**Background**

Water and food laboratories run long series of samples through continuous-flow analysers. They need a benchtop autosampler that draws from every tube on its tray in turn. A specialist instrument maker will sell it through dealers, whose technicians install and repair it. It is a middle-priced product, at 300 a year. The maker is a small instrument workshop: moulds must be plain two-part tools without slides, and one fitter builds each machine with hand tools.

**Goals**

- Hold at least 120 tubes (15 x 100 mm, 25 g filled), six bottles (28 x 100 mm) and ten places for standards. Samples lift out in groups, by one hand.
- Draw from within 2 mm of a tube's bottom without touching it.
- Wash the probe over its whole wetted length. Tubes are filled to 10 mm below the rim.
- Go from any tube to the wash and into any other tube within 10 s, dwell times excluded.
- Let the user change the probe without tools.

**Constraints**

- Bench space 750 mm wide and 700 mm deep, moving parts included; 650 mm free height.
- At most 15 kg, for one person to lift.
- The analyser stands to the right. Its own pump draws through a line of 1.6 mm outside and 1 mm bore. Probe and filled line weigh up to 50 g.
- Supply 24 V, at most 60 W, by a 5.5 x 2.5 mm plug, centre positive. Control by RS-232 on a nine-pin D-sub.
- Whatever overhangs the tray bears a hand leaning on its outer end with 100 N.
- A collision during travel between places leaves nothing bent.
- A 250 mL spill stays away from the electronics.
- Indoors, 15 to 35 °C, with drips of dilute acid.

**Design reasoning**

**Where the tubes stand**

Three things move relative to each other here: tubes, probe and wash. I first decide which of them stays still. A carousel would need only a simple probe arm. But 120 filled tubes weigh 3 kg at a mean radius near 0.19 m, which is 0.11 kg m² before any rack, and nobody could change samples while it turns. So the tubes stand still.

A Cartesian gantry packs best: 120 tubes at 20 mm pitch need only 200 x 240 mm. Its long rail, however, lies beside open acid, and its bridge crosses the space from which racks are lifted. I take a swinging arm with a radial carriage. It uses more bench, but the large axis becomes two shielded bearings inside a column, and the front stays open.

Four 45° racks fill half a circle. Each holds five rows of seven tubes and two bottles, so there are 140 tubes and eight bottles. Behind the rightmost stands a smaller rack with eleven tubes and one bottle for standards, next to the wash. The housing fills most of the remaining circle, and the arm swings 218°.

**Turning the arm**

I take the arm as 1.4 kg spread over 0.29 m, and the carriage as 0.25 kg at 0.26 m. That gives 0.039 + 0.017 = 0.056 kg m². Reaching 90°/s in 0.2 s takes 0.44 N m. A NEMA 17 of 0.42 N m, used at half its holding torque, cannot do that directly, and one full step would move the probe 7.9 mm at radius 250. An 18 to 90 tooth belt gives 1.0 N m and 1.6 mm a full step, and puts the motor in the housing, 103 mm behind the column's axis.

The hand sizes the structure. At the arm's end, 292 mm out, 100 N makes 29 N m. The two 6804 bearings are 146 mm apart and see 200 N each from it, against a 2.3 kN rating. The hollow spindle, 18 mm outside and 12 mm inside at the hub, reaches 64 MPa. The arm is an 8 mm plate of 6061, 25 mm wide. Its weakest section lies at the inner bumper hole, where the rail's groove also takes material: 24.4 N m over 177 mm³ is 138 MPa, against a yield of about 240. The most loaded M4 screws at hub and barrel carry about 330 N.

The arm sits 19 mm beside the column's axis, so that the probe, which hangs behind it, runs nearly on a radius. The carriage rides on a size 9 stainless rail. A NEMA 14 of 0.18 N m on a 20-tooth pulley gives 14 N at half torque. Accelerating the carriage takes 0.2 N; the rest covers wipers and cable.

**A millimetre above the glass**

A 15 mm tube sits in a 12 mm hole of the rack's floor. With a 0.8 mm wall its inside bottom is 26.8 mm above the bench, and the lowest tip stands at 28, so 1.2 mm remain.

I would like to keep the lift motor off the arm and push the probe through a flexible cable. But clearance c in a sheath that bends through half a turn costs πc of lost motion. To stay under 0.8 mm, 600 mm of sheath would have to fit within 0.25 mm. So the motor rides on the carriage. A NEMA 11 has room behind the arm, and its shaft is the lead screw, with 10 mm of lead.

At a third of 0.06 N m and 0.8 efficiency, the nut pushes with 2π x 0.02 x 0.8 / 0.01 = 10 N. It pushes 19 mm beside a slider bore 16 mm long; at friction 0.2, 0.53 of that reaches the probe, or 5.3 N. Slider, probe and line weigh about 0.6 N.

The slider is acetal and runs dry on two 4 mm rods of hard-drawn 301. Its flag passes a sensor on the carriage at the top of each stroke, so zero is taken next to the probe. Lost motion is about 0.2 mm, screw, heat and sensor add about 0.16, and the loaded arm sags about 0.12.

In a collision the radial motor slips at 0.18 / 0.00637 = 28 N. Raised, the tip stands only 4.5 mm below the guide's eye, so a tall obstacle strikes the guide, 144 mm below the rods' sockets. Each rod then sees 28 x 144 / 2 / 6.1 = 330 MPa, far below the yield of hard-drawn wire. The carriage's neck, 15.5 x 3.5 mm, sees 130 MPa if the push comes across the arm.

**Water, cords and shells**

The wash well fills from below and overflows at 119 mm. It wets 91 mm of the probe; a full tube wets 88. Its floor lies at 25 mm, below the tip. A second cup catches drips at the parking place, and a two-channel pump serves both. Both stations are milled polypropylene and lift off their pins.

The tray is routed from polypropylene. Its trough has no hole through the floor: screws stand on islands, and pins sit in blind holes. About 0.15 m² at 2 mm up to the weir holds 0.3 L. More than that leaves at the back, before it tops the kerb.

The lift's seven cores rise in one 5 mm cable that arches from carriage to roof, with the sample line clipped to it. The arm's other two cords coil 3.8 turns round the bearing barrel; a full swing opens the coil from radius 31 to 37 without twisting it. A pin and a horn stop the arm 1° past each end.

At 300 a year I keep hard tooling to three moulded ABS shells: housing, column and arm cover. Doorways are formed by pads on the core, with edges leaning 4° so that two-part moulds shut without slides. The service window and the screw holes in the walls are cut after moulding. A printed nylon insert closes the skirt under the arm. Racks, panels and brackets are laser-cut; hub, beam and carriage are milled, with bores that must align cut in one set-up.

The fitter screws the finished column to the base plate, then adds swing motor, hub, column shell and tray. Bulkhead, board and rear panel follow, and the housing goes over them. The arm arrives complete with its lift, on four screws and a dowel. A technician reaches the arm's drives by removing four screws from its cover, and the arch's clamp through a door in the right wall. A thumbscrew holds the probe.

**Check**

- Capacity: met, with 140 tubes, eight bottles and twelve standards; each sample rack lifts out by its own handle. All places lie between radius 100 and 254; the probe reaches 255.
- Depth: to be tested. By calculation the tip stops 0.7 to 1.6 mm above the glass, but the tray's flatness and the tubes' own tolerances are not in that sum yet and must be added. The standards rack has a 2 mm floor, so its tubes stand 1 mm higher and only 0.2 mm would remain. The controller must stop 1 mm higher there.
- Wash: met, but narrowly. The dipped probe raises the level in a tube by 1.3 mm, which leaves 1.7 of the 3 mm.
- Time: met by calculation. Four strokes of 0.8 s, two swings of 191° and six 0.2 s ramps make 8.6 s. I estimate the arm's first natural frequency at about 12 Hz, so settling is to be tested.
- Bench: met, 671 x 619 mm with the arm's sweep. The arch rises to about 580 mm when its ends are closest.
- Mass: about 12 kg by estimate; to be weighed.
- Leaning hand: met. Tipping is worst to the right, where the feet's edge is 173 mm from the column: 100 N makes 12 N m, and the weight resists with 20.
- Collision: to be tested. Rods and neck hold the 28 N at which the motor slips, but the moving arm's momentum adds to it, and the lead screw, whose end runs in the guide, is bent along with the rods; its stress is still to be worked out. The rail block's 4 N m is to be checked against its maker's rating. Only the controller prevents travel with the probe down; then the probe would bend, so the lift's home sensor must also block the other two drives.
- Spill: met on the tray, 0.3 L on a level bench. The hatch has no seal and lies over the board, so it needs a gasket before a spill on the roof is tested.
- Supply and ports: the ports are met. The power is missed on paper: my budget of 2.5 A at 24 V for drivers and lamp uses the whole 60 W, and the 5 V rail adds 2.5 W. The controller must lower the current of resting motors, and the draw is to be measured.
- Probe change: met as to tools, with a thumbscrew and a push-on sleeve. Nothing sets the new tip's height, however; a stop or gauge must be added.
- Sample line: met; a sleeve joins it to the 1.6 mm probe, and the lift's 5.3 N carries the 50 g.
- Acid drips and 35 °C: to be tested, above all on the carriage, which also takes the lift motor's heat.
- Cost: not costed; the three moulds are the largest risk.
- One fitter, hand tools: not shown. Bearings, dowels and clinch nuts are pressed in, which takes a hand press or parts delivered with them fitted.

Two points stay open. The parked lift motor's shelf clears the arm's head by 1.4 mm, but the carriage can run on 1 mm before it meets its bumper. That leaves 0.4 mm for the rubber's give and the cover's tolerance, which is to be tested. Mineral acids attack acetal even when dilute: slider, guide, lift nut and rack feet must become PEEK unless the buyer names acids that acetal bears.

design.py (build123d, millimetres) builds the pieces and their assembly, and ends with product, the parts list, where each made piece names the folder of its shop programs. Its other words: bodies: what moves as one, the first standing still; joins: how the copies of a body hold; joints: a tree, each at 0 in the pose drawn; after: joints that move first; couples: gears, screws, belts and cables; cables: drawn only; order: each copy with the way it comes from, and how far; show: about six seconds of the product at work; carries: the load of its use; yearly: how many are made in a year; spec: the ratings, loads, sizes and flows of such a product; drives: what moves each axis; tools: tool points with their payload; unit: two parts of one bought reducer or screw. Part 1 of 4:

FILE: design.py
"""Benchtop polar autosampler: a swinging arm, a radial carriage and a screw-driven probe over four sector racks."""

import functools
import math

from build123d import *


UP = (Align.CENTER, Align.CENTER, Align.MIN)
DOWN = (Align.CENTER, Align.CENTER, Align.MAX)
CLEAR = {2.5: 2.9, 3: 3.4, 4: 4.5, 5: 5.5}  # clearance holes, ISO 273 medium
PITCH = {2.5: 0.45, 3: 0.5, 4: 0.7, 5: 0.8, 6: 1, 8: 1.25}  # ISO 261 coarse
SUNK_HEAD = 2.24  # across a countersunk head, in diameters, ISO 10642
LEAD = 0.5  # lead-in chamfer of seats and spigots
EDGE = 0.3  # broken edges
SLIP = 0.03  # what a shaft is smaller than its reamed hole
PRESS, PLASTIC_PRESS = 0.02, 0.1  # interference of press fits, in metal and in polypropylene
STRETCH = 0.3  # how far rubber and springs are drawn into what they press on
SHEET, BEND_R = 2, 2.5  # brackets and panels
SHUT_DRAFT, SHUT_LAND = 4, 0.3  # the lean of a moulded opening's edges, on which the mould's halves shut, and how far the core stands out past the wall


def polar(r, angle):
    return r * math.cos(math.radians(angle)), r * math.sin(math.radians(angle))


def square(pitch, x=0, y=0):
    return [(x + i * pitch / 2, y + j * pitch / 2) for i in (-1, 1) for j in (-1, 1)]


def level(z):
    return Plane.XY.offset(z)


def facing(at, way):
    """A place whose z points along way."""
    return Location(Plane(origin=at, z_dir=way))


def wall_frame(a, b, along, inward=0):
    """On the plan's side from a to b: x runs along it, y points into the housing."""
    return Location((*a, 0), (0, 0, math.degrees(math.atan2(b[1] - a[1], b[0] - a[0])))) * Pos(along, inward)


def spot(place, *point):
    return tuple((place * Pos(*point)).position)


def on_wall(z):
    """On the leaning outer face of a wall of the housing, z pointing out."""
    return Pos(0, 0, DECK) * Rot(-HOUSING_DRAFT, 0, 0) * Pos(0, 0, z - DECK) * Rot(90, 0, 0)


# ---------------------------------------------------------------- base and tray
FOOT_D, FOOT_H, FOOT_STUD, BASE_T = 25, 6, 6, 6
BASE_R, BASE_RING_R = 270, 245  # the plate reaches out under the tray's rim, so that hands that lift the machine take the plate
DECK = FOOT_H + BASE_T  # top of the base plate
RACK_SPAN = 45
SECTORS = [RACK_SPAN * (k - 3.5) for k in range(6)]  # the middles of the tray's sectors; four of them take racks
FEET = [(-345, 82), (-68, 295), (0, 0), *(polar(BASE_RING_R, a) for a in (-135, -90, -45, 45))]
BASE_WINDOW_R, BASE_WINDOW_HALF = (130, 225), 17
WEEPS, WEEP_D = [(-41, 49), (41, 49), (0, -60)], 10  # what drips beside the column falls through these, short of the belt's doorways
TRAY_R, TRAY_T, TRAY_EDGE_R, TRAY_RIM, TROUGH_DEPTH, TRAY_GAP = 280, 10, 3, 6, 4, 1
TRAY_TOP = DECK + TRAY_T
KERB_W, TRAY_TUCK, TRAY_CORNER_R = 2, 3, 4  # a kerb closes the trough all round, and stands in under the housing's wall
WEIR_ANGLE, WEIR_W, WEIR_DEPTH = 80, 16, 2  # a full trough runs out here, at the back, before it reaches the kerb's top
TRAY_SCREWS, WASHER_T = [polar(105, a) for a in SECTORS[:4]] + [polar(BASE_RING_R, a) for a in SECTORS], 0.8  # from above, into the base plate
ISLAND_D = 16  # each screw stands on an island, above a spill
TRAY_DOWELS, TRAY_SLOT, PIN_PLAY = [(-115, 0), (115, 0)], 3, 0.1  # a hole and a slot locate the tray to the column
TRAY_DOWEL_L, TRAY_DOWEL_HOLE = 8, 4  # both are blind, from below
SEAT_D, SEAT_DEPTH, SEAT_LEAD = 10.5, 4, 1  # sockets that locate the racks' feet

# ---------------------------------------------------------------- housing
HOUSING_TOP, PLINTH_TOP, HOUSING_WALL, HOUSING_DRAFT = 309, 113, 3.5, 2
FRONT_Y, BAY_Y, LEDGE_END = 18, 57, -84  # the plinth's front, the wall behind the column, the end of the ledge
POST, LEFT, RIGHT = (-318, FRONT_Y), (-378, 72), (98, 60)
REAR = (-61, 326)  # the rear corner and the walls that meet there
FLANK = (RIGHT[0] - REAR[0]) / (REAR[1] - RIGHT[1])  # the right wall's run in x for each mm of y
FOOTPRINT = [POST, (RIGHT[0], FRONT_Y), RIGHT, REAR, LEFT]
TOWER_PLAN = [POST, (RIGHT[0] + FLANK * (RIGHT[1] - FRONT_Y), FRONT_Y), REAR, LEFT]
LEDGE_PLAN = [(-310, FRONT_Y), (LEDGE_END, FRONT_Y), (LEDGE_END, 32), (-136, 80), (-310, 80)]
NOSE_PLAN = [(72, FRONT_Y), (RIGHT[0], FRONT_Y), RIGHT, (RIGHT[0] - 60 * FLANK, RIGHT[1] + 60), (25, RIGHT[1] + 60)]
SCOOP_X, SCOOP_R = -165, 240  # the hollow that lets the probe pass
RAMP = [(14, 330), (46, 155), (84, 106)]  # x, z of the tower's right flank, which the arm clears at its stop
BEVEL_H, BEVEL_W, EDGE_R, ROOT_R, KNEE_R = 23, 20, 6, 2, 30
HATCH_PLAN = [(-280, 82), (-108, 82), (-108, 100), (-158, 192), (-280, 98)]
HATCH_OPENING = [(-255, 96), (-126, 96), (-162, 164)]
HATCH_T, HATCH_R, HATCH_GAP, HATCH_BOSS_H = 2, 6, 0.3, 2.5
HATCH_SCREWS = [(-271, 91), (-117, 91), (-160, 180)]
DISH_AT, DISH_D, DISH_DEPTH, DISH_SLOPE = (-116, 114), 22, 5, 2  # a fingertip gets under the hatch's edge here
ROOF_SCREWS = [(-203, 145), (-141, 145)]
ROOF_SEAT = HOUSING_TOP - HATCH_T - HOUSING_WALL
INSERT_D, INSERT_L, SHORT_INSERT_L, INSERT_BOSS_D = 4, 4, 3, 8  # heat-set inserts M3
GLAND = (0, 145)  # the arch's cable leaves the roof here, by a hole that passes its plugs
DOOR, DOOR_SIZE, DOOR_T, DOOR_R = wall_frame(RIGHT, REAR, 215) * on_wall(240), (112, 110), 2, 7  # behind the clamp that sets the arch's length
DOOR_WINDOW, DOOR_WINDOW_R = (92, 90), 12
DOOR_SCREWS = [(i * (DOOR_SIZE[0] / 2 - DOOR_R), j * (DOOR_SIZE[1] / 2 - DOOR_R)) for i in (-1, 1) for j in (-1, 1)]
BELT_WINDOW, DOORWAY_R, DOORWAY_DEPTH = (60, 52), 5, 20  # width at the top, and height
HEM_Z, HEM_X = TRAY_TOP + TRAY_GAP, -291  # the housing's rim steps up over the tray
HEM_ALONG, HEM_BAY_Y, HEM_REACH = 257, 41, 8  # where that step ends on the right wall and in the bay, and its reach to each side of a wall
PANEL_ALONG, PANEL_WINDOW = 125, (133, 96)  # from the rear corner
CLIP_Z, CLIP_W, CLIP_FOOT, CLIP_HOLE_Y = DECK + 18, 16, 26, 19  # angles that hold the housing's rim
REAR_WALLS = [wall_frame(RIGHT, REAR, 50), wall_frame(RIGHT, REAR, 265), wall_frame(REAR, LEFT, 230), wall_frame(REAR, LEFT, 335)]
NOSE_WALL, NOSE_CLIP_Z, NOSE_CLIP_W = Pos(84, FRONT_Y), 83, 11  # the screw beside the rinse cup
CLIP_WALLS = [*REAR_WALLS, NOSE_WALL]
CLIP_SEATS = [*(wall * on_wall(CLIP_Z) for wall in REAR_WALLS), NOSE_WALL * on_wall(NOSE_CLIP_Z)]

# ---------------------------------------------------------------- column, head and arm
COLUMN_R, COLUMN_TOP_R, COLUMN_TOP, COLUMN_WALL = 53, 48, 264, 2.5
SEAM_ANGLE, SEAM_DEPTH = -125, 0.4  # the line down the column
EAR_R, EAR_D, EAR_T, EAR_ANGLES = 58, 13, 4, (-145, -35, 35, 145)
EARS = [polar(EAR_R, a) for a in EAR_ANGLES]
HEAD_R, HEAD_BOTTOM, ARM_BOTTOM, ARM_TOP = 55, 259, 279, 318
ARM_Y, ARM_W, ARM_TIP = -19, 32, -292
COVER_WALL, COVER_DRAFT, COVER_EDGE_R = 2.2, 1, 4
HEAD_SCREWS, TIP_SCREW, WELL_D, WELL_FLOOR = [polar(40, a) for a in (-36, 0, 36)], (-283, ARM_Y), 6.2, 2.5
TIP_SLOT = 1.5  # the tip's screw passes a slot of the beam, which takes up the cover's shrinkage and its growth with heat
SLOT_TOP, SLOT_END = 300, -264  # the slot that the carriage reaches through
SKIRT_GAP, SKIRT_FLANGE, SKIRT_FLANGE_X, SKIRT_SCREWS = 0.3, 3, -30, [(-35, ARM_Y - 8), (-35, ARM_Y + 8)]  # closes the skirt under the arm

# ---------------------------------------------------------------- racks
RACK_ANGLES, RACK_R, RACK_GAP, RACK_T = SECTORS[3::-1], (81, 272), 1, 1
ROWS, ROW_HOLES, FIRST_R, HOLE_PITCH = 5, 7, 127, 20.5
TUBE_HOLE, TUBE_SEAT, BOTTLE_HOLE, BOTTLE_SEAT, BOTTLE_R = 16, 12, 30, 22, 100  # for round-bottomed tubes 15 and 28 across, 100 long
RACK_ROWS = [[polar(FIRST_R + k * HOLE_PITCH, (row - (ROWS - 1) / 2) * RACK_SPAN / ROWS) for k in range(ROW_HOLES)] for row in range(ROWS)]
RACK_BOTTLES = [polar(BOTTLE_R, side * RACK_SPAN / 4) for side in (-1, 1)]
RACK_POSTS = [polar(r, side * 1.5 * RACK_SPAN / ROWS) for r in (137, 240) for side in (-1, 1)]
POST_D, POST_L, SPACER_FLATS, SPACER_L, POST_STUD, POST_THREAD = 7, 40, 5.5, 15, 8, 9  # male-female standoffs M3
RACK_FOOT_D, RACK_FOOT_L, RACK_FOOT_CONE = 10, 14, 2  # cone and socket catch a rack that is set down 3 mm aside
RACK_BASE = TRAY_TOP - TROUGH_DEPTH - SEAT_DEPTH
PIN_R, PIN_D, PIN_L, PIN_THREAD = 112, 6, 12, 6
HANDLE_W, HANDLE_T, HANDLE_Z, HANDLE_SCREW_R, HANDLE_TAB, HANDLE_GAP = 16, 2.5, (30, 109), 264, 5, 0.2
HANDLE_R = (RACK_R[1] + HANDLE_GAP + HANDLE_T / 2, RACK_R[1] + BEND_R + HANDLE_T / 2, 294)  # the lower, the upper and the outer upright
HANDLE_POST_L = POST_L - 2 * HANDLE_T
STANDARD_PLAN, STANDARD_T = [(123, 4), (281, 4), (281, 32), (236, 89), (196, 89), (123, 62)], 2
STANDARD_TUBES = [polar(134 + 20 * k, 7.5) for k in range(7)] + [polar(140 + 20 * k, 16.5) for k in range(4)]
STANDARD_BOTTLE, STANDARD_POSTS = polar(229, 16.5), [(143, 9), (262, 12), (202, 82), (140, 58)]
TUBE_D, TUBE_L, TUBE_WALL = 15, 100, 0.8
CUP_D, CUP_RIM_D, CUP_RIM_H, CUP_L = 15.4, 17.6, 8, 38
CUP_ROWS = 3


def rack_levels(plate):
    """The undersides of a rack's floor, middle and top plate."""
    floor = RACK_BASE + RACK_FOOT_L
    return floor, floor + plate + SPACER_L, floor + 2 * plate + SPACER_L + POST_L


RACK_FLOOR, RACK_MIDDLE, RACK_TOP = rack_levels(RACK_T)
RACKS = [Rot(0, 0, a) for a in RACK_ANGLES]
RACK_SEATS = [spot(rack, *p)[:2] for rack in RACKS for p in RACK_POSTS] + STANDARD_POSTS
HANDLE_POSTS = [spot(rack, HANDLE_SCREW_R, 0)[:2] for rack in RACKS]
HANDLE_SEAM = 0.02  # between the loop's two ends
HANDLE_TAB_Z = (RACK_TOP - 1.5 * HANDLE_T - HANDLE_SEAM, RACK_TOP - HANDLE_T / 2)
HANDLE_PATH = [(HANDLE_SCREW_R - HANDLE_TAB, HANDLE_TAB_Z[0]), (HANDLE_R[0], HANDLE_TAB_Z[0]), (HANDLE_R[0], HANDLE_Z[0]), (HANDLE_R[2], HANDLE_Z[0]),
               (HANDLE_R[2], HANDLE_Z[1]), (HANDLE_R[1], HANDLE_Z[1]), (HANDLE_R[1], HANDLE_TAB_Z[1]), (HANDLE_SCREW_R - HANDLE_TAB, HANDLE_TAB_Z[1])]

# ---------------------------------------------------------------- bought units
MOTOR_17 = dict(side=42.3, length=40, pitch=31, screw=3, deep=4.5, shaft=24, corner=4.5, front=8, rear=9)  # NEMA 17, 0.42 N m
MOTOR_14 = dict(side=35, length=34, pitch=26, screw=3, deep=4, shaft=22, corner=4, front=7, rear=8)  # NEMA 14, 0.18 N m
MOTOR_11 = dict(side=28, length=30, pitch=23, screw=2.5, deep=2.5, shaft=140, corner=2.5, front=6, rear=8)  # NEMA 11, 0.06 N m; its shaft is a lead screw
SCREW_LEAD, JOURNAL_D, JOURNAL_L = 10, 3, 5.5  # that screw's travel a turn, and its plain end
LIFT_NUT_D, LIFT_NUT_L, LIFT_NUT_SPAN, LIFT_NUT_T, LIFT_NUT_HOLES = 8, 9, 20, 3, [(0, -7), (0, 7)]  # its nut, with a two-hole flange
MOTOR_PILOT, MOTOR_SHAFT, MOTOR_FLAT = 22, 5, 2  # the flat lies this far from the axis
MOTOR_SOCKET_L, LEAD_PLUG_T, LEAD_PLUG_L, LEAD_PLUG_IN = 6, 4.4, 7, 5  # JST PH, at motors and sensors
PILOT_HOLE = MOTOR_PILOT + 0.3
BELT_PITCH, BELT_W, BELT_BACK, BELT_LAND, BELT_TOOTH = 2, 6, 0.38, 0.25, 0.7  # GT2
PULLEY_FACE, PULLEY_HUB_D, PULLEY_HUB_L = 7, 16, 7
PULLEY_MIDDLE = PULLEY_HUB_L + 1 + PULLEY_FACE / 2  # from the hub's end to the belt
BEARING_BORE, BEARING_OD, BEARING_W, BEARING_RING, BEARING_TRACK = 20, 32, 7, 23.8, 23.2  # 6804
WAVE_H, WAVE_T = 1.6, 0.4  # the wave washer as fitted; it is 3 high when free, and presses with 50 N
P_CLIP_BORE, P_CLIP_WALL, P_CLIP_W, P_CLIP_REACH, P_CLIP_HOLE = 6, 1.2, 9, 10, 4.3
ARCH_CLAMP_W, ARCH_CLAMP_REACH, ARCH_CLAMP_HOLE = 6.4, 8, 3.3  # a miniature P-clip
SENSOR_HOLES = [(-6.5, 12), (6.5, 12)]  # behind the fork's mouth
SENSOR_L, SENSOR_EAR, SENSOR_SLOT_Z = 16, 2.5, 6.7


def pitch_r(teeth):
    return teeth * BELT_PITCH / (2 * math.pi)


def belt_centres(length, big, small):
    """The distance between two pulleys that an endless belt gives."""
    a = length / 4 - math.pi * (pitch_r(big) + pitch_r(small)) / 4
    return a + math.sqrt(a * a - (pitch_r(big) - pitch_r(small)) ** 2 / 2)


# ---------------------------------------------------------------- swing drive
SWING_RANGE = [0, 218]  # from one side of the housing to the other
SWING_TEETH, PINION_TEETH, SWING_BELT = 90, 18, 320
SWING_MOTOR_Y = belt_centres(SWING_BELT, SWING_TEETH, PINION_TEETH)
FRAME_R, FRAME_BORE_R, FRAME_ROOF, FRAME_TOP, FRAME_OPEN_Y = 47, 35, 64, 72, 20
FRAME_SCREWS, FRAME_DOWELS = [polar(41, a) for a in (10, -50, -130, 170)], [polar(41, a) for a in (-20, -160)]
FRAME_SLOT = 2  # the first dowel stands in a reamed hole, the second in a slot that points at it
DOWEL_D, DOWEL_L, DOWEL_IN, DOWEL_HOLE, FRAME_THREAD, M4_THREAD = 4, 12, 5, 8, 12, 10
SPIGOT_D, SPIGOT_L, BARREL_FLANGE_D, BARREL_FLANGE_T, BARREL_D, BARREL_BORE, BARREL_TOP = 36, 3, 54, 10, 40, 28, 222
BARREL_SCREWS = [polar(22.5, a) for a in (45, 135, 225, 315)]
LOWER_BEARING, UPPER_BEARING = FRAME_TOP - SPIGOT_L, BARREL_TOP - BEARING_W
SPINDLE_BOTTOM, SPINDLE_BORE, PULLEY_SEAT_D, PULLEY_SEAT_L, COLLAR_D, HUB_SEAT_D, FLAT_DEPTH, FLAT_L = 37, 12, 17, 18, 23.5, 18, 0.5, 7
PULLEY_TOP = SPINDLE_BOTTOM + PULLEY_SEAT_L
PULLEY_SET_Z, PULLEY_BIG_HUB_D, SWING_BELT_Z = PULLEY_TOP - 4.5, 33, SPINDLE_BOTTOM + 1 + PULLEY_FACE / 2
NUT_H, RELIEF_D, RELIEF_W = 6, 18.4, 2  # lock nut M20 x 1
UPPER_SEAT_D, LOWER_SEAT_D, SHANK_D, SEAT_RUN = BEARING_BORE + PRESS / 2, BEARING_BORE - PRESS, 19.6, 1  # k5, g6, and the relief between them
SLEEVE_D, SLEEVE_BORE, DISC_BORE = 24, 21, 20.2
DISC_R, DISC_T, DISC_NOTCH, DISC_SCREWS = 33, 1, (5, 6), [polar(13.5, a) for a in (90, 210, 330)]
SWING_SENSOR_Y = 28
SWING_SENSOR = Pos(0, SWING_SENSOR_Y, FRAME_ROOF) * Rot(0, 180, 0)
BRACKET_TOP, BRACKET_HALF, BRACKET_FOOT, BRACKET_W, BRACKET_SLOT = 62, 29, 46, 48, 4
BRACKET_PATH = [(-BRACKET_FOOT, DECK + SHEET / 2), (-BRACKET_HALF, DECK + SHEET / 2), (-BRACKET_HALF, BRACKET_TOP - SHEET / 2),
                (BRACKET_HALF, BRACKET_TOP - SHEET / 2), (BRACKET_HALF, DECK + SHEET / 2), (BRACKET_FOOT, DECK + SHEET / 2)]
BRACKET_SLOTS = [(x, y) for x in (-39, 39) for y in (-14, 14)]
STOP_R, STOP_PIN_D, STOP_PIN_L, STOP_PIN_IN, STOP_SLEEVE_D, STOP_OVERRUN = 18, 6, 16, 11, 7.5, 1
STOP_MARGIN = math.degrees(math.asin(STOP_SLEEVE_D / 2 / STOP_R)) + STOP_OVERRUN
HORN_H, HORN_ANGLES = 5, (90 + SWING_RANGE[1] + STOP_MARGIN - 360, 90 + SWING_RANGE[0] - STOP_MARGIN)  # the hub's pin meets this part of the barrel's rim
HORN_TOP = BARREL_TOP + HORN_H
HUB_BOTTOM, HUB_FOOT, HUB_HALF, HUB_Y, HUB_POST_Y, HUB_CORNER_R = 228, 20, 30, (-15, 30), 9, 6
HUB_SLIT, HUB_CLAMP_X, HUB_CLAMP_THREAD = 1.5, 16, 12
HUB_SET_Z, SPINDLE_TOP = HUB_BOTTOM + HUB_FOOT / 2, HUB_BOTTOM + HUB_FOOT
SPINDLE_MOUTH, FLATS = 1, [(PULLEY_SEAT_D, PULLEY_SET_Z), (HUB_SEAT_D, HUB_SET_Z)]  # chamfered mouths, and flats for the set screws
HUB_SCREWS, HUB_DOWEL = [(x, y) for x in (-20, 20) for y in (14.5, 24.5)], (0, 20)
FRAME_NOTCH, COIL_R, COIL_Z, COIL_TURNS = (41, 120, 8), 31, (90, 205), 3.5  # radius, angle and width of the way up for the arm's cords, and their coil round the barrel
FRAME_CLIP = Rot(0, 0, 60) * Pos(42.5, 0, FRAME_TOP)  # two clips hold the ends of the coil
HUB_CLIP = Pos(P_CLIP_REACH, HUB_Y[1], 262) * Rot(-90, 0, 0)

# ---------------------------------------------------------------- radial drive
RADIAL_RANGE = [0, 180]
BEAM_T, BEAM_W, BEAM_R, BEAM_END, BEAM_WEB = 8, 25, 46, -288.5, 3
BEAM_TOP = ARM_BOTTOM + BEAM_T
BEAM_REAR, BEAM_NOTCH = HUB_Y[1] + 1, (41, -18, 6)  # the cords rise behind the beam, the motor's lead in an open notch: radius, angle and width
ARM_SOCKET, ARM_SOCKET_HOLES, ARM_SOCKET_EAR = Pos(0, 8, BEAM_TOP), [(-9.5, 3.5), (9.5, 3.5)], 2
RAIL_L, RAIL_X, RAIL_W, RAIL_H, RAIL_PITCH, RAIL_SUNK, BLOCK_H = 220, -153, 9, 6.5, 20, 1.5, 10  # miniature rail, size 9
RAIL_Z = BEAM_TOP - RAIL_SUNK
RAIL_SCREWS = [(RAIL_X + RAIL_PITCH * k, ARM_Y) for k in range(-5, 6)]
BLOCK_X = -66
BLOCK_SCREWS = [(BLOCK_X + i * 5, ARM_Y + j * 7.5) for i in (-1, 1) for j in (-1, 1)]
RADIAL_TEETH, RADIAL_BELT, RADIAL_BELT_Z = 20, 580, 304
IDLER_X, IDLER_W, IDLER_SLOT, IDLER_POST_D, IDLER_NOSE_D = -belt_centres(RADIAL_BELT, RADIAL_TEETH, RADIAL_TEETH), 9, 3, 8, 5
IDLER_POST_L = RADIAL_BELT_Z - IDLER_W / 2 - BEAM_TOP
BUMPERS, BUMPER_D, BUMPER_H, BUMPER_PIN_D, BUMPER_PIN_L = [(-48, ARM_Y - 9), (-264, ARM_Y - 9)], 5, 5, 3, 12
RADIAL_SENSOR = Pos(-37, ARM_Y, BEAM_TOP) * Rot(0, 0, -90)
BEAM_TAPS = RAIL_SCREWS + HEAD_SCREWS + SKIRT_SCREWS + [spot(RADIAL_SENSOR, *p)[:2] for p in SENSOR_HOLES] + [spot(ARM_SOCKET, *p)[:2] for p in ARM_SOCKET_HOLES]
PLATE_Z, PLATE_T = RAIL_Z + BLOCK_H, 3.5
PLATE_X, PLATE_Y, TONGUE_X, NECK_R = (-78, -56.5), (-31, -7.3), -42, 3.2
JAW_Y = ARM_Y + pitch_r(RADIAL_TEETH) + BELT_BACK  # the carriage's jaw lies on the belt's back
JAW_TOP, JAW_SCREW_Z, JAW_SCREWS_X = 313, 309.8, (-52.5, -46)
CLAMP_T, CLAMP_BOTTOM, CLAMP_STEP, RIB_W, RIB_H = 4.5, 300, 307.3, 0.6, 0.4
CLAMP_FACE = JAW_Y - BELT_BACK - BELT_LAND - BELT_TOOTH
CLAMP_RIBS = [TONGUE_X - BELT_PITCH * k for k in range(1, 7)]
FLAG_T, FLAG_SCREWS, FLAG_X, FLAG_W = 1, [(-46, ARM_Y - 5), (-46, ARM_Y + 0.5)], (-50, -33), 4

# ---------------------------------------------------------------- probe lift
LIFT_RANGE = [-14, 106]  # the lowest tip stands 1 mm over a tube's bottom
PROBE, PROBE_D, PROBE_BORE, PROBE_TIP, PROBE_L = (-75, 8), 1.6, 1, 42, 157
UNION_D, UNION_L = 3.2, 24  # the sleeve that joins probe and sample line
RODS, ROD_D, ROD_PLAY = [(-60, 2.5), (-66, 8)], 4, 0.1  # the front and the rear one
ARCH_D, LINE_D = 5, 1.6  # the cable to the lift's motor and sensor, and the sample line
CAP_X, CAP_Y, CAP_Z = (-72, -56.5), (-2, 12.5), (294, 304)  # the carriage's block that holds the rods
GUIDE_X, GUIDE_Y, GUIDE_Z, GUIDE_H = (-79, -56), (-4, 13), 145, 10
GUIDE_BORE, GUIDE_LEDGE_X, GUIDE_LEDGE_T = 3, -71.5, 2.5  # a wide eye in a thin ledge: the wet probe passes free, and its raised tip stays 4.5 below
STEADY_T, STEADY_PLAY = 5, 0.4  # the guide's tail steadies the lead screw's end
BUFFER, BUFFER_BORE = 1.5, 3.5  # O-rings, stretched onto the rear rod, end the stroke
SLIDER_X, SLIDER_Y, SLIDER_Z, SLIDER_H, SLIDER_R = (-80, -62), (4, 12), GUIDE_Z + GUIDE_H + BUFFER - LIFT_RANGE[0], 16, 2
SOLE_T, SOLE_END, FORK_X, FORK_W, FORK_ROOM, NUT_FLOAT = 5, 39, (-68, -59), 8, 0.5, 0.4  # the slider's sole carries fork, nut and flag
LIFT_FLAG_X, LIFT_FLAG_T, LIFT_FLAG_H, LIFT_FLAG_PAST = (-88, -83), 3, 9, 1.5  # the raised flag stands this far past its sensor's beam
ROD_L = CAP_Z[1] - GUIDE_Z
PROBE_HOLE = PROBE_D + 0.05
THUMB_D, THUMB_H, THUMB_L, THUMB_HOLE = 7, 5, 6, 3.2
# Behind the arm the lift motor stands on a shelf, which hangs from the cap by a leg, and by a web and the wing that carries the sensor
LIFT_AXIS, LIFT_GAP, SHELF_T, SHELF_SPLAY = (-68, 27), 1, 3, 1  # the gap is kept between the raised slider and the carriage
SHELF_Z = SLIDER_Z + LIFT_RANGE[1] + SOLE_T + LIFT_GAP
SHELF_X, SHELF_Y = [(c - MOTOR_11["side"] / 2, c + MOTOR_11["side"] / 2) for c in LIFT_AXIS]
LEG = (SLIDER_X[1] + LIFT_GAP, RODS[0][1] + FORK_W / 2 + LIFT_GAP)  # its corner toward the slider
WEB_Y, WING_X, WING_Y, WING_Z, LUG_Y = 10.5, (-99, -82.5), (SHELF_Y[0], 18), 273, 5
NOOK_R, NEST_R = 2.2, 4.2  # milled inside corners, shallow and deep
LIFT = Pos(*LIFT_AXIS, SHELF_Z + SHELF_T) * Rot(180, 0, 0)
LIFT_SENSOR = Location(Plane(origin=(WING_X[1], WING_Y[1], SLIDER_Z + LIFT_RANGE[1] + LIFT_FLAG_H - LIFT_FLAG_PAST), x_dir=(0, 0, -1), z_dir=(0, 1, 0)))
# Two clamps hold the arch's cable: on the carriage's lug, and on the bulkhead
BULKHEAD_Y, ARCH_FOOT_X, ARCH_CLAMP_Z = 134, -60, (314.5, 262)
ARCH_CLAMPS = [Location(Plane(origin=(ARCH_FOOT_X - ARCH_CLAMP_REACH, LUG_Y, ARCH_CLAMP_Z[0]), x_dir=(-1, 0, 0), z_dir=(0, -1, 0))),
               Location(Plane(origin=(GLAND[0] - ARCH_CLAMP_REACH, BULKHEAD_Y + SHEET, ARCH_CLAMP_Z[1]), x_dir=(-1, 0, 0), z_dir=(0, 1, 0)))]
# The arch: x, y, z. It bends freely from carriage to roof, 600 long, and over the farthest tube it opens to a half circle of radius 190.
ARCH_FRONT_CLIP, ARCH_REAR_CLIP, TAG_AT = (-40, 32, 535), (37, 154, 433), (23, 151, 378)
ARCH_FRONT_WAY, ARCH_REAR_WAY, TAG_WAY = (0.42, 0.42, 0.8), (-0.23, 0, -0.97), (-0.3, -0.08, -0.95)
ARCH_LEG, ARCH_TOP, ARCH_SHOULDER = (-61.5, 2, 410), (-1, 82, 566), (46, 146, 502)
TUBE_CLIP_L, TUBE_CLIP_PITCH, TUBE_CLIP_WALL, TUBE_CLIP_GRIP, TUBE_CLIP_MOUTH, TUBE_CLIP_FLARE = 8, 5.5, 1.1, 0.2, 4.4, 25
TAG_W, TAG_H, TAG_DROOP = 39, 32, 17

# ---------------------------------------------------------------- wet stations
RINSE_X, RINSE_Y, RINSE_BEVEL, RINSE_TOP, RINSE_WELL, RINSE_COLLAR = (100, 121), (14, 42), 1.5, 132, (110.5, 25), (18, 5)
RINSE_BORE, RINSE_FLOOR, RINSE_BOWL, RINSE_BOWL_Z, RINSE_PORTS = 9, 25, 14, 115, (30, 121)  # it washes 91 mm of the probe, more than a filled tube wets
FEED_BARB, OVERFLOW_BARB, BARB_THREAD = dict(d=5, bore=1.6, hose=2, length=10), dict(d=8, bore=4, hose=5, length=16), 10
RINSE_SPILL_W, RINSE_SPILL_Z = 6, 128  # with its waste blocked the cup runs over here, on the side away from the housing
DRAIN_X, DRAIN_Y, DRAIN_LEG, DRAIN_POST_Y, DRAIN_TOP, DRAIN_LEG_TOP, DRAIN_CUP_TOP = (-82, -57), 1.5, (21, 25), 37, 140, 128, 62
DRAIN_CUP_X, DRAIN_WELL, DRAIN_WELL_D, DRAIN_FLOOR = (DRAIN_X[0], -60), (-73, 10.5), 14, 25
DRAIN_SPILL_D, DRAIN_SPILL_Z = 6, 52  # if the pump fails the well runs over forward, into the trough
DRAIN_SCREWS = [(-65, 121), (-65, 111)]
RINSE_PINS, DRAIN_PINS = [(104, 37), (117, 19)], [(-76, 31), (-66, 31)]  # both stations stand on pins, and lift off for cleaning
STATION_PINS, STATION_PIN_L, STATION_PIN_IN, STATION_HOLE = RINSE_PINS + DRAIN_PINS, 30, 8, 24  # the pins sit in blind holes of the tray
STATION_PADS, PAD_R = [((100.5, RINSE_X[1]), RINSE_Y), ((-81, -61), (DRAIN_Y, DRAIN_POST_Y))], 2  # their islands in the trough
DIP_X, DIP_Z, DIP_D, DIP_BORE, DIP_BEND_R = -77.5, 122, 2.5, 1.5, 8  # the drain's dip tube
DIP_Y, DIP_MOUTH, DIP_END, DIP_HOLE, DIP_ROOM = DRAIN_LEG[0] - DIP_BEND_R, DRAIN_FLOOR + 1, DRAIN_POST_Y + 8, DIP_D + 0.1, 2
HOSE_D, WASTE_HOSE_D = 3.2, 7
HOSE_CLIP_BORE, HOSE_CLIPS = 2 * HOSE_D, [seat * Rot(0, 0, -90) for seat in CLIP_SEATS[:2]]  # the right wall's screws also hold the pump's two hoses

# ---------------------------------------------------------------- bulkhead, board and rear panel
BULKHEAD_X, BULKHEAD_FLANGE, BULKHEAD_SHOULDER, BULKHEAD_TAB_X = (-215, 10), 20, 296, -128
BULKHEAD_PATH = [(BULKHEAD_Y + BULKHEAD_FLANGE, DECK + SHEET / 2), (BULKHEAD_Y + SHEET / 2, DECK + SHEET / 2),
                 (BULKHEAD_Y + SHEET / 2, ROOF_SEAT - SHEET / 2), (BULKHEAD_Y + BULKHEAD_FLANGE, ROOF_SEAT - SHEET / 2)]
BULKHEAD_SCREWS = [(x, BULKHEAD_Y + 13) for x in (-195, -100, -5)]
GROMMETS, GROMMET_HOLE, GROMMET_BORE = [(-150, 60), (-42, 158)], 16, 12
STANDOFF_L, STANDOFF_D, CLINCH_D = 10, 4.2, 5.4
CLINCH_NUTS = {3: (4.2, 6.3, 1.5), 4: (CLINCH_D, 7.9, 2)}  # shank, body and height, by thread
BOARD_W, BOARD_H, BOARD_T, BOARD_HOLE = 124, 96, 1.6, 3.2
BOARD = Location(Plane(origin=(-140, BULKHEAD_Y + SHEET - STANDOFF_L, 155), x_dir=(1, 0, 0), z_dir=(0, -1, 0)))
BOARD_SCREWS = [(i * (BOARD_W / 2 - 5), j * (BOARD_H / 2 - 5)) for i in (-1, 1) for j in (-1, 1)]
SERIES = {"XH": dict(pitch=2.5, ends=2.4, depth=5.8, wall=0.8, height=7, mated=9.8), "PH": dict(pitch=2, ends=1.9, depth=4.5, wall=0.5, height=6, mated=8)}  # JST headers
SOCKET_KINDS = {"Host": (5, "XH"), "Motor": (4, "XH"), "Signal": (3, "XH"), "Power": (2, "XH"), "Lamp": (2, "PH")}  # poles and series: no lead fits a socket of another kind
SOCKETS = {"pump": (-39, 41, "Motor"), "swing": (-13, 41, "Motor"), "radial": (13, 41, "Motor"), "lift": (39, 41, "Motor"),  # x, y and kind
           "power": (-44, -41, "Power"), "lamp": (-31, -41, "Lamp"), "host": (-12, -41, "Host"),
           "swing home": (12, -41, "Signal"), "radial home": (27, -41, "Signal"), "lift home": (42, -41, "Signal")}
SOCKET_H, PLUG_H = SERIES["XH"]["height"], SERIES["XH"]["mated"]
PANEL = wall_frame(REAR, LEFT, PANEL_ALONG, 8)
PANEL_W, PANEL_TOP, PANEL_FLANGE = 160, 116, 20
PANEL_PATH = [(PANEL_FLANGE, DECK + SHEET / 2), (SHEET / 2, DECK + SHEET / 2), (SHEET / 2, PANEL_TOP)]
PANEL_SCREWS = [(x, 13) for x in (-70, 70)]
PUMP_AT, PUMP_CUT, PUMP_SCREW_X, PORT_HOLE = (-30, 66), 44, 28, 3.1
SWITCH_AT, SWITCH_CUT, LAMP_AT, JACK_AT, PORT_AT, PORT_CUT, PORT_SCREW_X, PANEL_HOLE = (26, 90), (19.2, 12.9), (54, 90), (54, 40), (30, 62), (19.6, 11.4), 12.5, 8.2
JACK_HOLE = 12.2  # for a DC barrel socket 5.5 x 2.5 with an M12 x 1 neck
JACK_PIN = 2.45  # centre pin
JACK_MOUTH = 6.3  # opening for the plug
JACK_FLANGE = 13.8  # flange diameter
JACK_FLANGE_H = 2  # flange height
JACK_NECK = 12  # major diameter of the neck's thread
JACK_FLATS = 11  # across the neck's two flats
JACK_LEN = 14  # neck length behind the panel's front
JACK_DEEP = 10  # depth that the plug enters
JACK_NUT = 14  # nut, across flats
JACK_NUT_H = 4.3  # nut height
JACK_TAGS = [[0, 0], [0, -4], [0, 4]]  # solder tags, as [x, y]: centre pin, sleeve, switch
JACK_TAG = [2.2, 0.4, 4.5]  # tag: width, thickness, length
JACK_PLUS, JACK_MINUS = [(JACK_AT[0] + x, JACK_AT[1] + y) for x, y in JACK_TAGS[:2]]
JACK_TAG_END = JACK_LEN + JACK_TAG[2]


def on_panel(x, z):
    """A place on the rear panel's outer face, z pointing out."""
    return Pos(x, 0, z) * Rot(90, 0, 0)


BASE_DOWELS = FRAME_DOWELS + TRAY_DOWELS
BASE_TAPS = [*EARS, *TRAY_SCREWS, *((x, SWING_MOTOR_Y + y) for x, y in BRACKET_SLOTS), *BULKHEAD_SCREWS,
             *(spot(PANEL, *p)[:2] for p in PANEL_SCREWS), *(spot(wall, 0, CLIP_HOLE_Y)[:2] for wall in CLIP_WALLS)]


# ================================================================ features
def inset(corners, by):
    """An anticlockwise polygon with every side moved inward."""
    moved = []
    for a, b, c in zip(corners[-1:] + corners[:-1], corners, corners[1:] + corners[:1]):
        m, n = [(Vector(q) - Vector(p)).normalized().rotate(Axis.Z, 90) for p, q in ((a, b), (b, c))]
        p = Vector(b) + (m + n) * (by / (1 + m.dot(n)))
        moved.append((p.X, p.Y))
    return moved


def corners_near(sketch, points):
    return [min(sketch.vertices(), key=lambda v: math.dist((v.X, v.Y), p)) for p in points]


def rounded(corners, r):
    with BuildSketch() as outline:
        Polygon(*corners, align=None)
        fillet(outline.vertices(), r)
    return outline.sketch


def patch(xs, ys, r=0, mode=Mode.ADD):
    """A rectangle between two x and two y, in the open sketch."""
    with Locations((sum(xs) / 2, sum(ys) / 2)):
        RectangleRounded(xs[1] - xs[0], ys[1] - ys[0], r, mode=mode) if r else Rectangle(xs[1] - xs[0], ys[1] - ys[0], mode=mode)


def brick(xs, ys, zs, mode=Mode.ADD):
    with Locations((sum(xs) / 2, sum(ys) / 2, sum(zs) / 2)):
        Box(xs[1] - xs[0], ys[1] - ys[0], zs[1] - zs[0], mode=mode)


def circles(points, d):
    """Round holes in the open sketch."""
    with Locations(*points):
        Circle(d / 2, mode=Mode.SUBTRACT)


def notch(r, angle, width, mode=Mode.SUBTRACT):
    """A round-ended notch that opens outward through a rim, in the open sketch."""
    with Locations(polar(r + width, angle)):
        SlotCenterToCenter(2 * width, width, rotation=angle, mode=mode)


def sector(radii, half, gap, r):
    """A piece of a ring about +x, its straight sides set back by gap."""
    with BuildSketch() as ring:
        Circle(radii[1])
        Circle(radii[0], mode=Mode.SUBTRACT)
        with Locations((gap / math.sin(math.radians(half)), 0)):
            Polygon((0, 0), polar(2 * radii[1], -half), polar(2 * radii[1], half), align=None, mode=Mode.INTERSECT)
        fillet(ring.vertices().filter_by(lambda v: abs(v.Y) > 1), r)
    return ring.sketch


def from_top(points, z):
    return [Pos(*p, z) for p in points]


def from_below(points, z):
    return [Pos(*p, z) * Rot(180, 0, 0) for p in points]


def drill(places, d, depth, lead=0):
    """Holes that run into the open part against each place's z."""
    with Locations(*places):
        Cylinder(d / 2, depth, align=DOWN, mode=Mode.SUBTRACT)
        if lead:
            Cone(d / 2, d / 2 + lead, lead, align=DOWN, mode=Mode.SUBTRACT)


def tap(places, d, depth):
    """Blind threads, with three pitches of core hole under them."""
    drill(places, d, depth)
    drill(places, d - PITCH[d], depth + 3 * PITCH[d])


def countersink(places, d, depth):
    drill(places, CLEAR[d], depth, (SUNK_HEAD * d - CLEAR[d]) / 2)


def turned(*profile):
    """A body of revolution about z, from its r, z outline."""
    with BuildPart() as body:
        with BuildSketch(Plane.XZ):
            Polygon(*profile, align=None)
        revolve(axis=Axis.Z)
    return body.part


def bush(d, bore, length, lead=EDGE):
    return turned((bore / 2, 0), (d / 2 - lead, 0), (d / 2, lead), (d / 2, length - lead), (d / 2 - lead, length), (bore / 2, length))


def bent(path, thickness=SHEET):
    """The section of a sheet whose middle follows path."""
    points = [Vector(p) for p in path]
    normals = [(b - a).normalized().rotate(Axis.Z, 90) for a, b in zip(points, points[1:])]
    pairs = list(zip(normals[:1] + normals, normals + normals[-1:]))
    sides = [[tuple(p + (m + n) * (side * thickness / 2 / (1 + m.dot(n))))[:2] for p, (m, n) in zip(points, pairs)] for side in (1, -1)]
    with BuildSketch() as strip:
        Polygon(*sides[0][::-1], *sides[1], align=None)
        for k, (m, n) in list(enumerate(pairs))[1:-1]:
            inner = int(m.cross(n).Z < 0)
            fillet(corners_near(strip, [sides[inner][k]]), BEND_R)
            fillet(corners_near(strip, [sides[1 - inner][k]]), BEND_R + thickness)
    return strip.sketch


def leaning(xs, ys, zs):
    """A block whose top lies between two x and two y, and which widens downward."""
    spread = (zs[1] - zs[0]) * math.tan(math.radians(SHUT_DRAFT))
    with BuildPart() as block:
        with BuildSketch(level(zs[0])):
            patch((xs[0] - spread, xs[1] + spread), (ys[0] - spread, ys[1] + spread))
        extrude(amount=zs[1] - zs[0], taper=SHUT_DRAFT)
    return block.part


def doorway(width, height):
    """An opening that stands on the base plate, runs along +y through a wall, and narrows upward."""
    with BuildPart() as door:
        add(leaning((-width / 2, width / 2), (0, DOORWAY_DEPTH), (DECK, DECK + height)))
        fillet(door.edges().filter_by(Axis.Y).group_by(Axis.Z)[-1], DOORWAY_R)
    return door.part


# ================================================================ base
def make_base_plate():
    with BuildPart() as plate:
        with BuildSketch(level(FOOT_H)):
            add(rounded(inset(FOOTPRINT, 0.5), EDGE_R))
            Circle(BASE_R)
            for angle in SECTORS[:-1]:
                add(sector(BASE_WINDOW_R, BASE_WINDOW_HALF, 0, 10), rotation=angle, mode=Mode.SUBTRACT)
            circles(FRAME_SCREWS, CLEAR[5])
            circles(WEEPS, WEEP_D)
            circles(BASE_DOWELS, DOWEL_D - PRESS)
            circles(BASE_TAPS, 4)
            circles(FEET, FOOT_STUD)
        extrude(amount=BASE_T)
    return plate.part


def tray_outline():
    front, ledge, bay, beside = FRONT_Y + TRAY_TUCK, LEDGE_END - TRAY_TUCK, BAY_Y - TRAY_GAP, -COLUMN_R - 2
    housing = [(-400, front), (ledge, front), (ledge, bay), (beside, bay), (beside, -front), (0, -front), (0, front), *inset(FOOTPRINT, TRAY_TUCK)[1:4], (-400, REAR[1])]
    with BuildSketch() as ears:
        Circle(EAR_R + EAR_D / 2 + 2.5)
        with Locations((0, -6)):
            Rectangle(200, 100, align=(Align.CENTER, Align.MAX), mode=Mode.INTERSECT)
    with BuildSketch() as outline:
        Circle(TRAY_R)
        Polygon(*housing, align=None, mode=Mode.SUBTRACT)
        Circle(COLUMN_R + 1.5, mode=Mode.SUBTRACT)
        add(ears.sketch, mode=Mode.SUBTRACT)
        fillet(outline.vertices().filter_by(lambda v: math.hypot(v.X, v.Y) < TRAY_R / 2 and abs(v.Y) > 1), TRAY_CORNER_R)
    return outline.sketch


def trough_outline():
    """One basin under all racks, bottles and wet stations; no hole passes through its floor."""
    with BuildSketch() as trough:
        add(tray_outline())
        offset(amount=-KERB_W)
        Circle(TRAY_R - TRAY_RIM, mode=Mode.INTERSECT)
        fillet(trough.vertices().filter_by(lambda v: math.hypot(v.X, v.Y) > TRAY_R / 2 and abs(v.Y) > 1), 12)
        circles(TRAY_SCREWS, ISLAND_D)
        for pad in STATION_PADS:
            patch(*pad, PAD_R, Mode.SUBTRACT)
    return trough.sketch


def make_tray():
    with BuildPart() as tray:
        with Locations((0, 0, DECK)):
            Cylinder(TRAY_R, TRAY_T, align=UP, rotation=(0, 0, 135))
        fillet(tray.edges().group_by(Axis.Z)[-1], TRAY_EDGE_R)
        with BuildSketch(level(DECK)):
            Circle(TRAY_R + 1)
            add(tray_outline(), mode=Mode.SUBTRACT)
        extrude(amount=TRAY_T, mode=Mode.SUBTRACT)
        with BuildSketch(level(TRAY_TOP)):
            add(trough_outline())
        extrude(amount=-TROUGH_DEPTH, mode=Mode.SUBTRACT)
        with BuildSketch(level(TRAY_TOP)):
            notch(TRAY_R - 2 * TRAY_RIM, WEIR_ANGLE, WEIR_W, Mode.ADD)
        extrude(amount=-WEIR_DEPTH, mode=Mode.SUBTRACT)
        drill(from_top(RACK_SEATS, TRAY_TOP - TROUGH_DEPTH), SEAT_D, SEAT_DEPTH, SEAT_LEAD)
        drill(from_top(TRAY_SCREWS, TRAY_TOP), CLEAR[5], TRAY_T)  # wide, so that the tray can grow with heat
        drill(from_top(STATION_PINS, TRAY_TOP), DOWEL_D - PLASTIC_PRESS, STATION_PIN_IN, EDGE)
        drill(from_below(TRAY_DOWELS[:1], DECK), DOWEL_D + PIN_PLAY, TRAY_DOWEL_HOLE, EDGE)
        with BuildSketch(level(DECK)):
            with Locations(TRAY_DOWELS[1]):
                SlotCenterToCenter(TRAY_SLOT, DOWEL_D + PIN_PLAY)
        extrude(amount=TRAY_DOWEL_HOLE, mode=Mode.SUBTRACT)
    return tray.part


# ================================================================ housing, column shell and arm cover
def drafted(plan, top, wall, draft=HOUSING_DRAFT):
    """A block on the base plate whose sides lean in."""
    with BuildPart() as block:
        for z in (DECK, top - wall):
            with BuildSketch(level(z)):
                Polygon(*inset(plan, wall + math.tan(math.radians(draft)) * (z - DECK)), align=None)
        loft(ruled=True)
    return block.part


def above(part, z):
    return part.edges().filter_by(lambda e: e.center().Z > z + 1)


def housing_tower(wall):
    shoulder = math.tan(math.radians(HOUSING_DRAFT)) * (HOUSING_TOP - BEVEL_H - DECK)
    with BuildPart() as tower:
        add(drafted(TOWER_PLAN, HOUSING_TOP, wall))
        with BuildSketch(Plane(Location((0, BAY_Y, DECK), (-HOUSING_DRAFT, 0, 0))).offset(-20)):
            with Locations((SCOOP_X, -SCOOP_R)):
                Circle(SCOOP_R + wall)
                Rectangle(2 * SCOOP_R, 2 * (SCOOP_R + wall), align=(Align.MIN, Align.CENTER))
        extrude(amount=HOUSING_TOP + 40, mode=Mode.SUBTRACT)
        with BuildSketch(Plane.XZ) as flank:
            outline = inset([*RAMP, (RAMP[-1][0] + 4, 0), (200, 0), (200, RAMP[0][1])], -wall)
            Polygon(*outline, align=None)
            fillet(corners_near(flank, outline[1:2]), KNEE_R + wall)
        extrude(amount=-400, mode=Mode.SUBTRACT)
        for side in ((LEFT, POST), (REAR, LEFT)):
            bevel = wall_frame(*side, 0, shoulder) * Pos(0, 0, HOUSING_TOP - BEVEL_H) * Rot(math.degrees(math.atan2(BEVEL_H, BEVEL_W)), 0, 0)
            split(bisect_by=Plane(bevel).offset(-wall), keep=Keep.BOTTOM)
        fillet(above(tower, DECK), EDGE_R - wall)
    return tower.part


@functools.cache
def housing_body(wall):
    """The housing's outside, or with a wall the room inside it."""
    blocks = [housing_tower(wall)]
    for plan in (LEDGE_PLAN, NOSE_PLAN):
        plinth = drafted(plan, PLINTH_TOP, wall)
        blocks.append(plinth.fillet(EDGE_R - wall, above(plinth, DECK)))
    with BuildPart() as body:
        for block in blocks:
            add(block)
        fillet(new_edges(*blocks, combined=body.part).filter_by(lambda e: e.center().Z > DECK + 1), ROOT_R + wall)
    return body.part

def finger_dish(wall):
    rim, floor = DISH_D / 2 + wall, HOUSING_TOP - DISH_DEPTH - wall
    return Pos(*DISH_AT) * turned((0, floor), (rim - DISH_SLOPE, floor), (rim, HOUSING_TOP), (0, HOUSING_TOP))


@functools.cache
def housing_room():
    with BuildPart() as room:
        add(housing_body(HOUSING_WALL))
        with BuildSketch(level(ROOF_SEAT)):
            add(rounded(inset(HATCH_PLAN, -HOUSING_WALL), HATCH_R + HOUSING_WALL))
        extrude(amount=HATCH_T + 1, mode=Mode.SUBTRACT)
        drill(from_top(HATCH_SCREWS, ROOF_SEAT), INSERT_BOSS_D, HATCH_BOSS_H)
        add(finger_dish(HOUSING_WALL), mode=Mode.SUBTRACT)
    return room.part


@functools.cache
def housing_outside():
    """The body with the hatch's seat and the holes in the roof."""
    with BuildPart() as outside:
        add(housing_body(0))
        with BuildSketch(level(HOUSING_TOP)):
            add(rounded(HATCH_PLAN, HATCH_R))
        extrude(amount=-HATCH_T, mode=Mode.SUBTRACT)
        with BuildSketch(level(HOUSING_TOP)):
            add(rounded(HATCH_OPENING, HATCH_R))
        extrude(amount=ROOF_SEAT - HOUSING_TOP, taper=1, mode=Mode.SUBTRACT)
        add(finger_dish(0), mode=Mode.SUBTRACT)
        drill(from_top(HATCH_SCREWS, HOUSING_TOP - HATCH_T), INSERT_D, HOUSING_WALL + HATCH_BOSS_H)
        drill(from_top([GLAND], HOUSING_TOP), GROMMET_HOLE, HOUSING_WALL)
    return outside.part


def housing_doors():
    """The openings for the swing belt and the rear panel, and the rim's steps over the tray."""
    front, ledge, nose = FRONT_Y - HEM_REACH, LEDGE_END + HEM_REACH, NOSE_PLAN[0][0] - HEM_REACH
    left = [(HEM_X, front), (ledge, front), (ledge, HEM_BAY_Y), (HEM_X, HEM_BAY_Y)]
    outer, inner = [[(nose, FRONT_Y + by), *inset(FOOTPRINT, by)[1:3], spot(wall_frame(RIGHT, REAR, HEM_ALONG), 0, by)[:2]] for by in (-HEM_REACH, HEM_REACH)]
    with BuildPart() as doors:
        for plan in (left, outer + inner[::-1]):
            add(drafted(plan, HEM_Z, 0, SHUT_DRAFT))
        for place, size in ((Pos(0, BAY_Y), BELT_WINDOW), (wall_frame(REAR, LEFT, PANEL_ALONG), PANEL_WINDOW)):
            add(place * doorway(*size))
    return doors.part


DOOR_HOLES = [DOOR * Pos(*p) for p in DOOR_SCREWS]
ROOF_HOLES = from_top(ROOF_SCREWS, HOUSING_TOP - HATCH_T)


def make_housing():
    with BuildPart() as housing:
        add(housing_outside())
        add(housing_room(), mode=Mode.SUBTRACT)
        add(housing_doors(), mode=Mode.SUBTRACT)
        with BuildSketch(Plane(DOOR).offset(1)):
            RectangleRounded(*DOOR_WINDOW, DOOR_WINDOW_R)
        extrude(amount=-HOUSING_WALL - 2, mode=Mode.SUBTRACT)
        countersink(ROOF_HOLES, 4, HOUSING_WALL)
        drill([seat * Pos(0, 0, 1) for seat in CLIP_SEATS], CLEAR[4], HOUSING_WALL + 2)
        drill([hole * Pos(0, 0, 1) for hole in DOOR_HOLES], INSERT_D, HOUSING_WALL + 2)
    return housing.part


def make_service_door():
    with BuildPart() as door:
        with BuildSketch():
            RectangleRounded(*DOOR_SIZE, DOOR_R)
            circles(DOOR_SCREWS, CLEAR[3])
        extrude(amount=DOOR_T)
    return door.part


def make_hatch():
    with BuildPart() as hatch:
        with BuildSketch():
            add(rounded(inset(HATCH_PLAN, HATCH_GAP), HATCH_R))
            circles(HATCH_SCREWS, CLEAR[3])
        extrude(amount=HATCH_T)
    return hatch.part


LEAN = math.tan(math.radians(HOUSING_DRAFT))
CLIP_Y = (HOUSING_WALL + SHEET / 2) / math.cos(math.radians(HOUSING_DRAFT))


def clip_path(z):
    return [(CLIP_FOOT, DECK + SHEET / 2), (CLIP_Y + LEAN * SHEET / 2, DECK + SHEET / 2), (CLIP_Y + LEAN * (z + CLIP_W / 2 - DECK), z + CLIP_W / 2)]


def wall_angle(z, width):
    with BuildPart() as clip:
        with BuildSketch(Plane.YZ):
            add(bent(clip_path(z)))
        extrude(amount=width / 2, both=True)
        drill([Pos(0, CLIP_HOLE_Y, DECK + SHEET)], CLEAR[4], SHEET)
        drill([on_wall(z)], CLINCH_D, HOUSING_WALL + SHEET + 1)
    return clip.part


def make_housing_clip():
    return wall_angle(CLIP_Z, CLIP_W)


def make_nose_clip():
    return wall_angle(NOSE_CLIP_Z, NOSE_CLIP_W)


def column_cone(wall):
    return turned((0, DECK), (COLUMN_R - wall, DECK), (COLUMN_TOP_R - wall, COLUMN_TOP), (0, COLUMN_TOP))


def column_seam():
    with BuildPart() as seam:
        for r, z in ((COLUMN_R, DECK), (COLUMN_TOP_R, COLUMN_TOP)):
            with BuildSketch(level(z)):
                Polygon((r - SEAM_DEPTH, 0), (r + SEAM_DEPTH, -2 * SEAM_DEPTH), (r + SEAM_DEPTH, 2 * SEAM_DEPTH), align=None, rotation=SEAM_ANGLE)
        loft(ruled=True)
    return seam.part


def column_outside():
    with BuildPart() as outside:
        add(column_cone(0))
        add(column_seam(), mode=Mode.SUBTRACT)
        with BuildSketch(level(DECK)):
            for angle in EAR_ANGLES:
                with Locations(polar(EAR_R - EAR_D / 2, angle)):
                    SlotCenterToCenter(EAR_D, EAR_D, rotation=angle)
            circles(EARS, CLEAR[4])
        extrude(amount=EAR_T)
    return outside.part


def column_door():
    """For the belt and the arm's cables"""
    return Pos(0, COLUMN_R) * Rot(0, 0, 180) * doorway(*BELT_WINDOW)


def make_column_shell():
    with BuildPart() as shell:
        add(column_outside())
        add(column_cone(COLUMN_WALL), mode=Mode.SUBTRACT)
        add(column_door(), mode=Mode.SUBTRACT)
    return shell.part


def arm_body(wall):
    """The arm, drawn down to the head's rim: the outside, or with a wall the room inside."""
    half = ARM_W / 2 + (ARM_BOTTOM - HEAD_BOTTOM) * math.tan(math.radians(COVER_DRAFT)) - wall
    with BuildPart() as arm:
        with BuildSketch(level(HEAD_BOTTOM)):
            with Locations(((ARM_TIP + ARM_W / 2) / 2, ARM_Y)):
                SlotCenterToCenter(-ARM_TIP - ARM_W / 2, 2 * half)
        extrude(amount=ARM_TOP - wall - HEAD_BOTTOM, taper=COVER_DRAFT)
    return arm.part


@functools.cache
def cover_body(wall):
    with BuildPart() as body:
        add(head_cone(wall, ARM_TOP - wall))
        add(arm_body(wall))
        fillet(body.faces().sort_by(Axis.Z)[-1].edges(), COVER_EDGE_R - wall)
    return body.part


def head_cone(wall, top):
    narrow = (top - HEAD_BOTTOM) * math.tan(math.radians(COVER_DRAFT))
    return turned((0, HEAD_BOTTOM), (HEAD_R - wall, HEAD_BOTTOM), (HEAD_R - wall - narrow, top), (0, top))


def cover_bosses():
    """What stands inside the cover: three screw wells in the head and a post at the tip."""
    rise = ARM_TOP - BEAM_TOP - 1
    with BuildPart() as bosses:
        with Locations(*from_top(HEAD_SCREWS, BEAM_TOP)):
            Cone(WELL_D / 2 + 1.6, WELL_D / 2 + 2.1, rise, align=UP)
        with Locations((*TIP_SCREW, BEAM_TOP)):
            Cone(3.4, 3.7, rise, align=UP)
    return bosses.part


def cover_wells():
    with BuildPart() as wells:
        with Locations(*from_top(HEAD_SCREWS, BEAM_TOP + WELL_FLOOR)):
            Cone(WELL_D / 2, WELL_D / 2 + 0.5, ARM_TOP - BEAM_TOP - WELL_FLOOR, align=UP)
            Cylinder(CLEAR[3] / 2, WELL_FLOOR, align=DOWN)
    return wells.part


def cover_underside(gap=0):
    """What is cut away under the arm, whose walls end at the beam, and the slot in its rear wall; with a gap, what the skirt's insert fills of it."""
    half = ARM_W / 2 + SHUT_LAND - gap
    with BuildPart() as under:
        add(leaning((ARM_TIP - SHUT_LAND, SKIRT_FLANGE_X), (ARM_Y - half, ARM_Y + half), (HEAD_BOTTOM, ARM_BOTTOM)))
        add(leaning((SLOT_END, SKIRT_FLANGE_X), (ARM_Y, ARM_Y + half), (HEAD_BOTTOM, SLOT_TOP)))
    return under.part


def cover_socket():
    """The cored hole in the tip's post, for an insert."""
    with BuildPart() as socket:
        with Locations((*TIP_SCREW, BEAM_TOP)):
            Cylinder(INSERT_D / 2, INSERT_L + 1, align=UP)
            Cone(INSERT_D / 2 - 0.2, 1.5, ARM_TOP - COVER_WALL - 1 - BEAM_TOP, align=UP)
    return socket.part


def make_arm_cover():
    with BuildPart() as cover:
        add(cover_body(0))
        add(cover_body(COVER_WALL), mode=Mode.SUBTRACT)
        add(cover_underside(), mode=Mode.SUBTRACT)
        add(cover_bosses())
        add(cover_wells(), mode=Mode.SUBTRACT)
        add(cover_socket(), mode=Mode.SUBTRACT)
    return cover.part


def make_skirt_insert():
    with BuildPart() as insert:
        add(head_cone(0, ARM_BOTTOM))
        add(head_cone(COVER_WALL, ARM_BOTTOM - SKIRT_FLANGE), mode=Mode.SUBTRACT)
        add(cover_underside(SKIRT_GAP), mode=Mode.INTERSECT)
        drill(from_top(SKIRT_SCREWS, ARM_BOTTOM), CLEAR[3], SKIRT_FLANGE)
    return insert.part


# ================================================================ racks
def rack_plate(tube, bottle, top):
    with BuildPart() as plate:
        with BuildSketch():
            add(sector(RACK_R, RACK_SPAN / 2, RACK_GAP / 2, 3))
            circles([p for row in RACK_ROWS for p in row], tube)
            circles(RACK_BOTTLES, bottle)
            circles(RACK_POSTS + [(HANDLE_SCREW_R, 0)] + [(PIN_R, 0)] * top, CLEAR[3])
        extrude(amount=RACK_T)
    return plate.part


def make_rack_plate():
    return rack_plate(TUBE_HOLE, BOTTLE_HOLE, True)


def make_rack_floor():
    return rack_plate(TUBE_SEAT, BOTTLE_SEAT, False)


def standards_plate(tube, bottle):
    with BuildPart() as plate:
        with BuildSketch():
            add(rounded(STANDARD_PLAN, 4))
            circles(STANDARD_TUBES, tube)
            circles([STANDARD_BOTTLE], bottle)
            circles(STANDARD_POSTS, CLEAR[3])
        extrude(amount=STANDARD_T)
    return plate.part


def make_standards_plate():
    return standards_plate(TUBE_HOLE, BOTTLE_HOLE)


def make_standards_floor():
    return standards_plate(TUBE_SEAT, BOTTLE_SEAT)


def make_rack_foot():
    """It screws onto a spacer's stud."""
    r = RACK_FOOT_D / 2
    with BuildPart() as foot:
        add(turned((0, 0), (r - RACK_FOOT_CONE, 0), (r, RACK_FOOT_CONE), (r, RACK_FOOT_L), (0, RACK_FOOT_L)))
        drill([Pos(0, 0, RACK_FOOT_L)], 3, RACK_FOOT_L)
    return foot.part


def make_rack_pin():
    with BuildPart() as pin:
        add(bush(PIN_D, 0, PIN_L, LEAD))
        tap([Rot(180, 0, 0)], 3, PIN_THREAD)
    return pin.part


def make_rack_handle():
    """A closed loop: both its ends are clamped between top plate and post, and a lifted rack leans on its lower upright."""
    grip = (HANDLE_R[2], sum(HANDLE_Z) / 2)
    with BuildPart() as handle:
        with BuildSketch(Plane.XZ):
            add(bent([*HANDLE_PATH[:4], grip], HANDLE_T))
            add(bent([grip, *HANDLE_PATH[4:]], HANDLE_T))
        extrude(amount=HANDLE_W / 2, both=True)
        drill([Pos(HANDLE_SCREW_R, 0, RACK_TOP)], CLEAR[3], 2 * HANDLE_T + HANDLE_SEAM)
    return handle.part
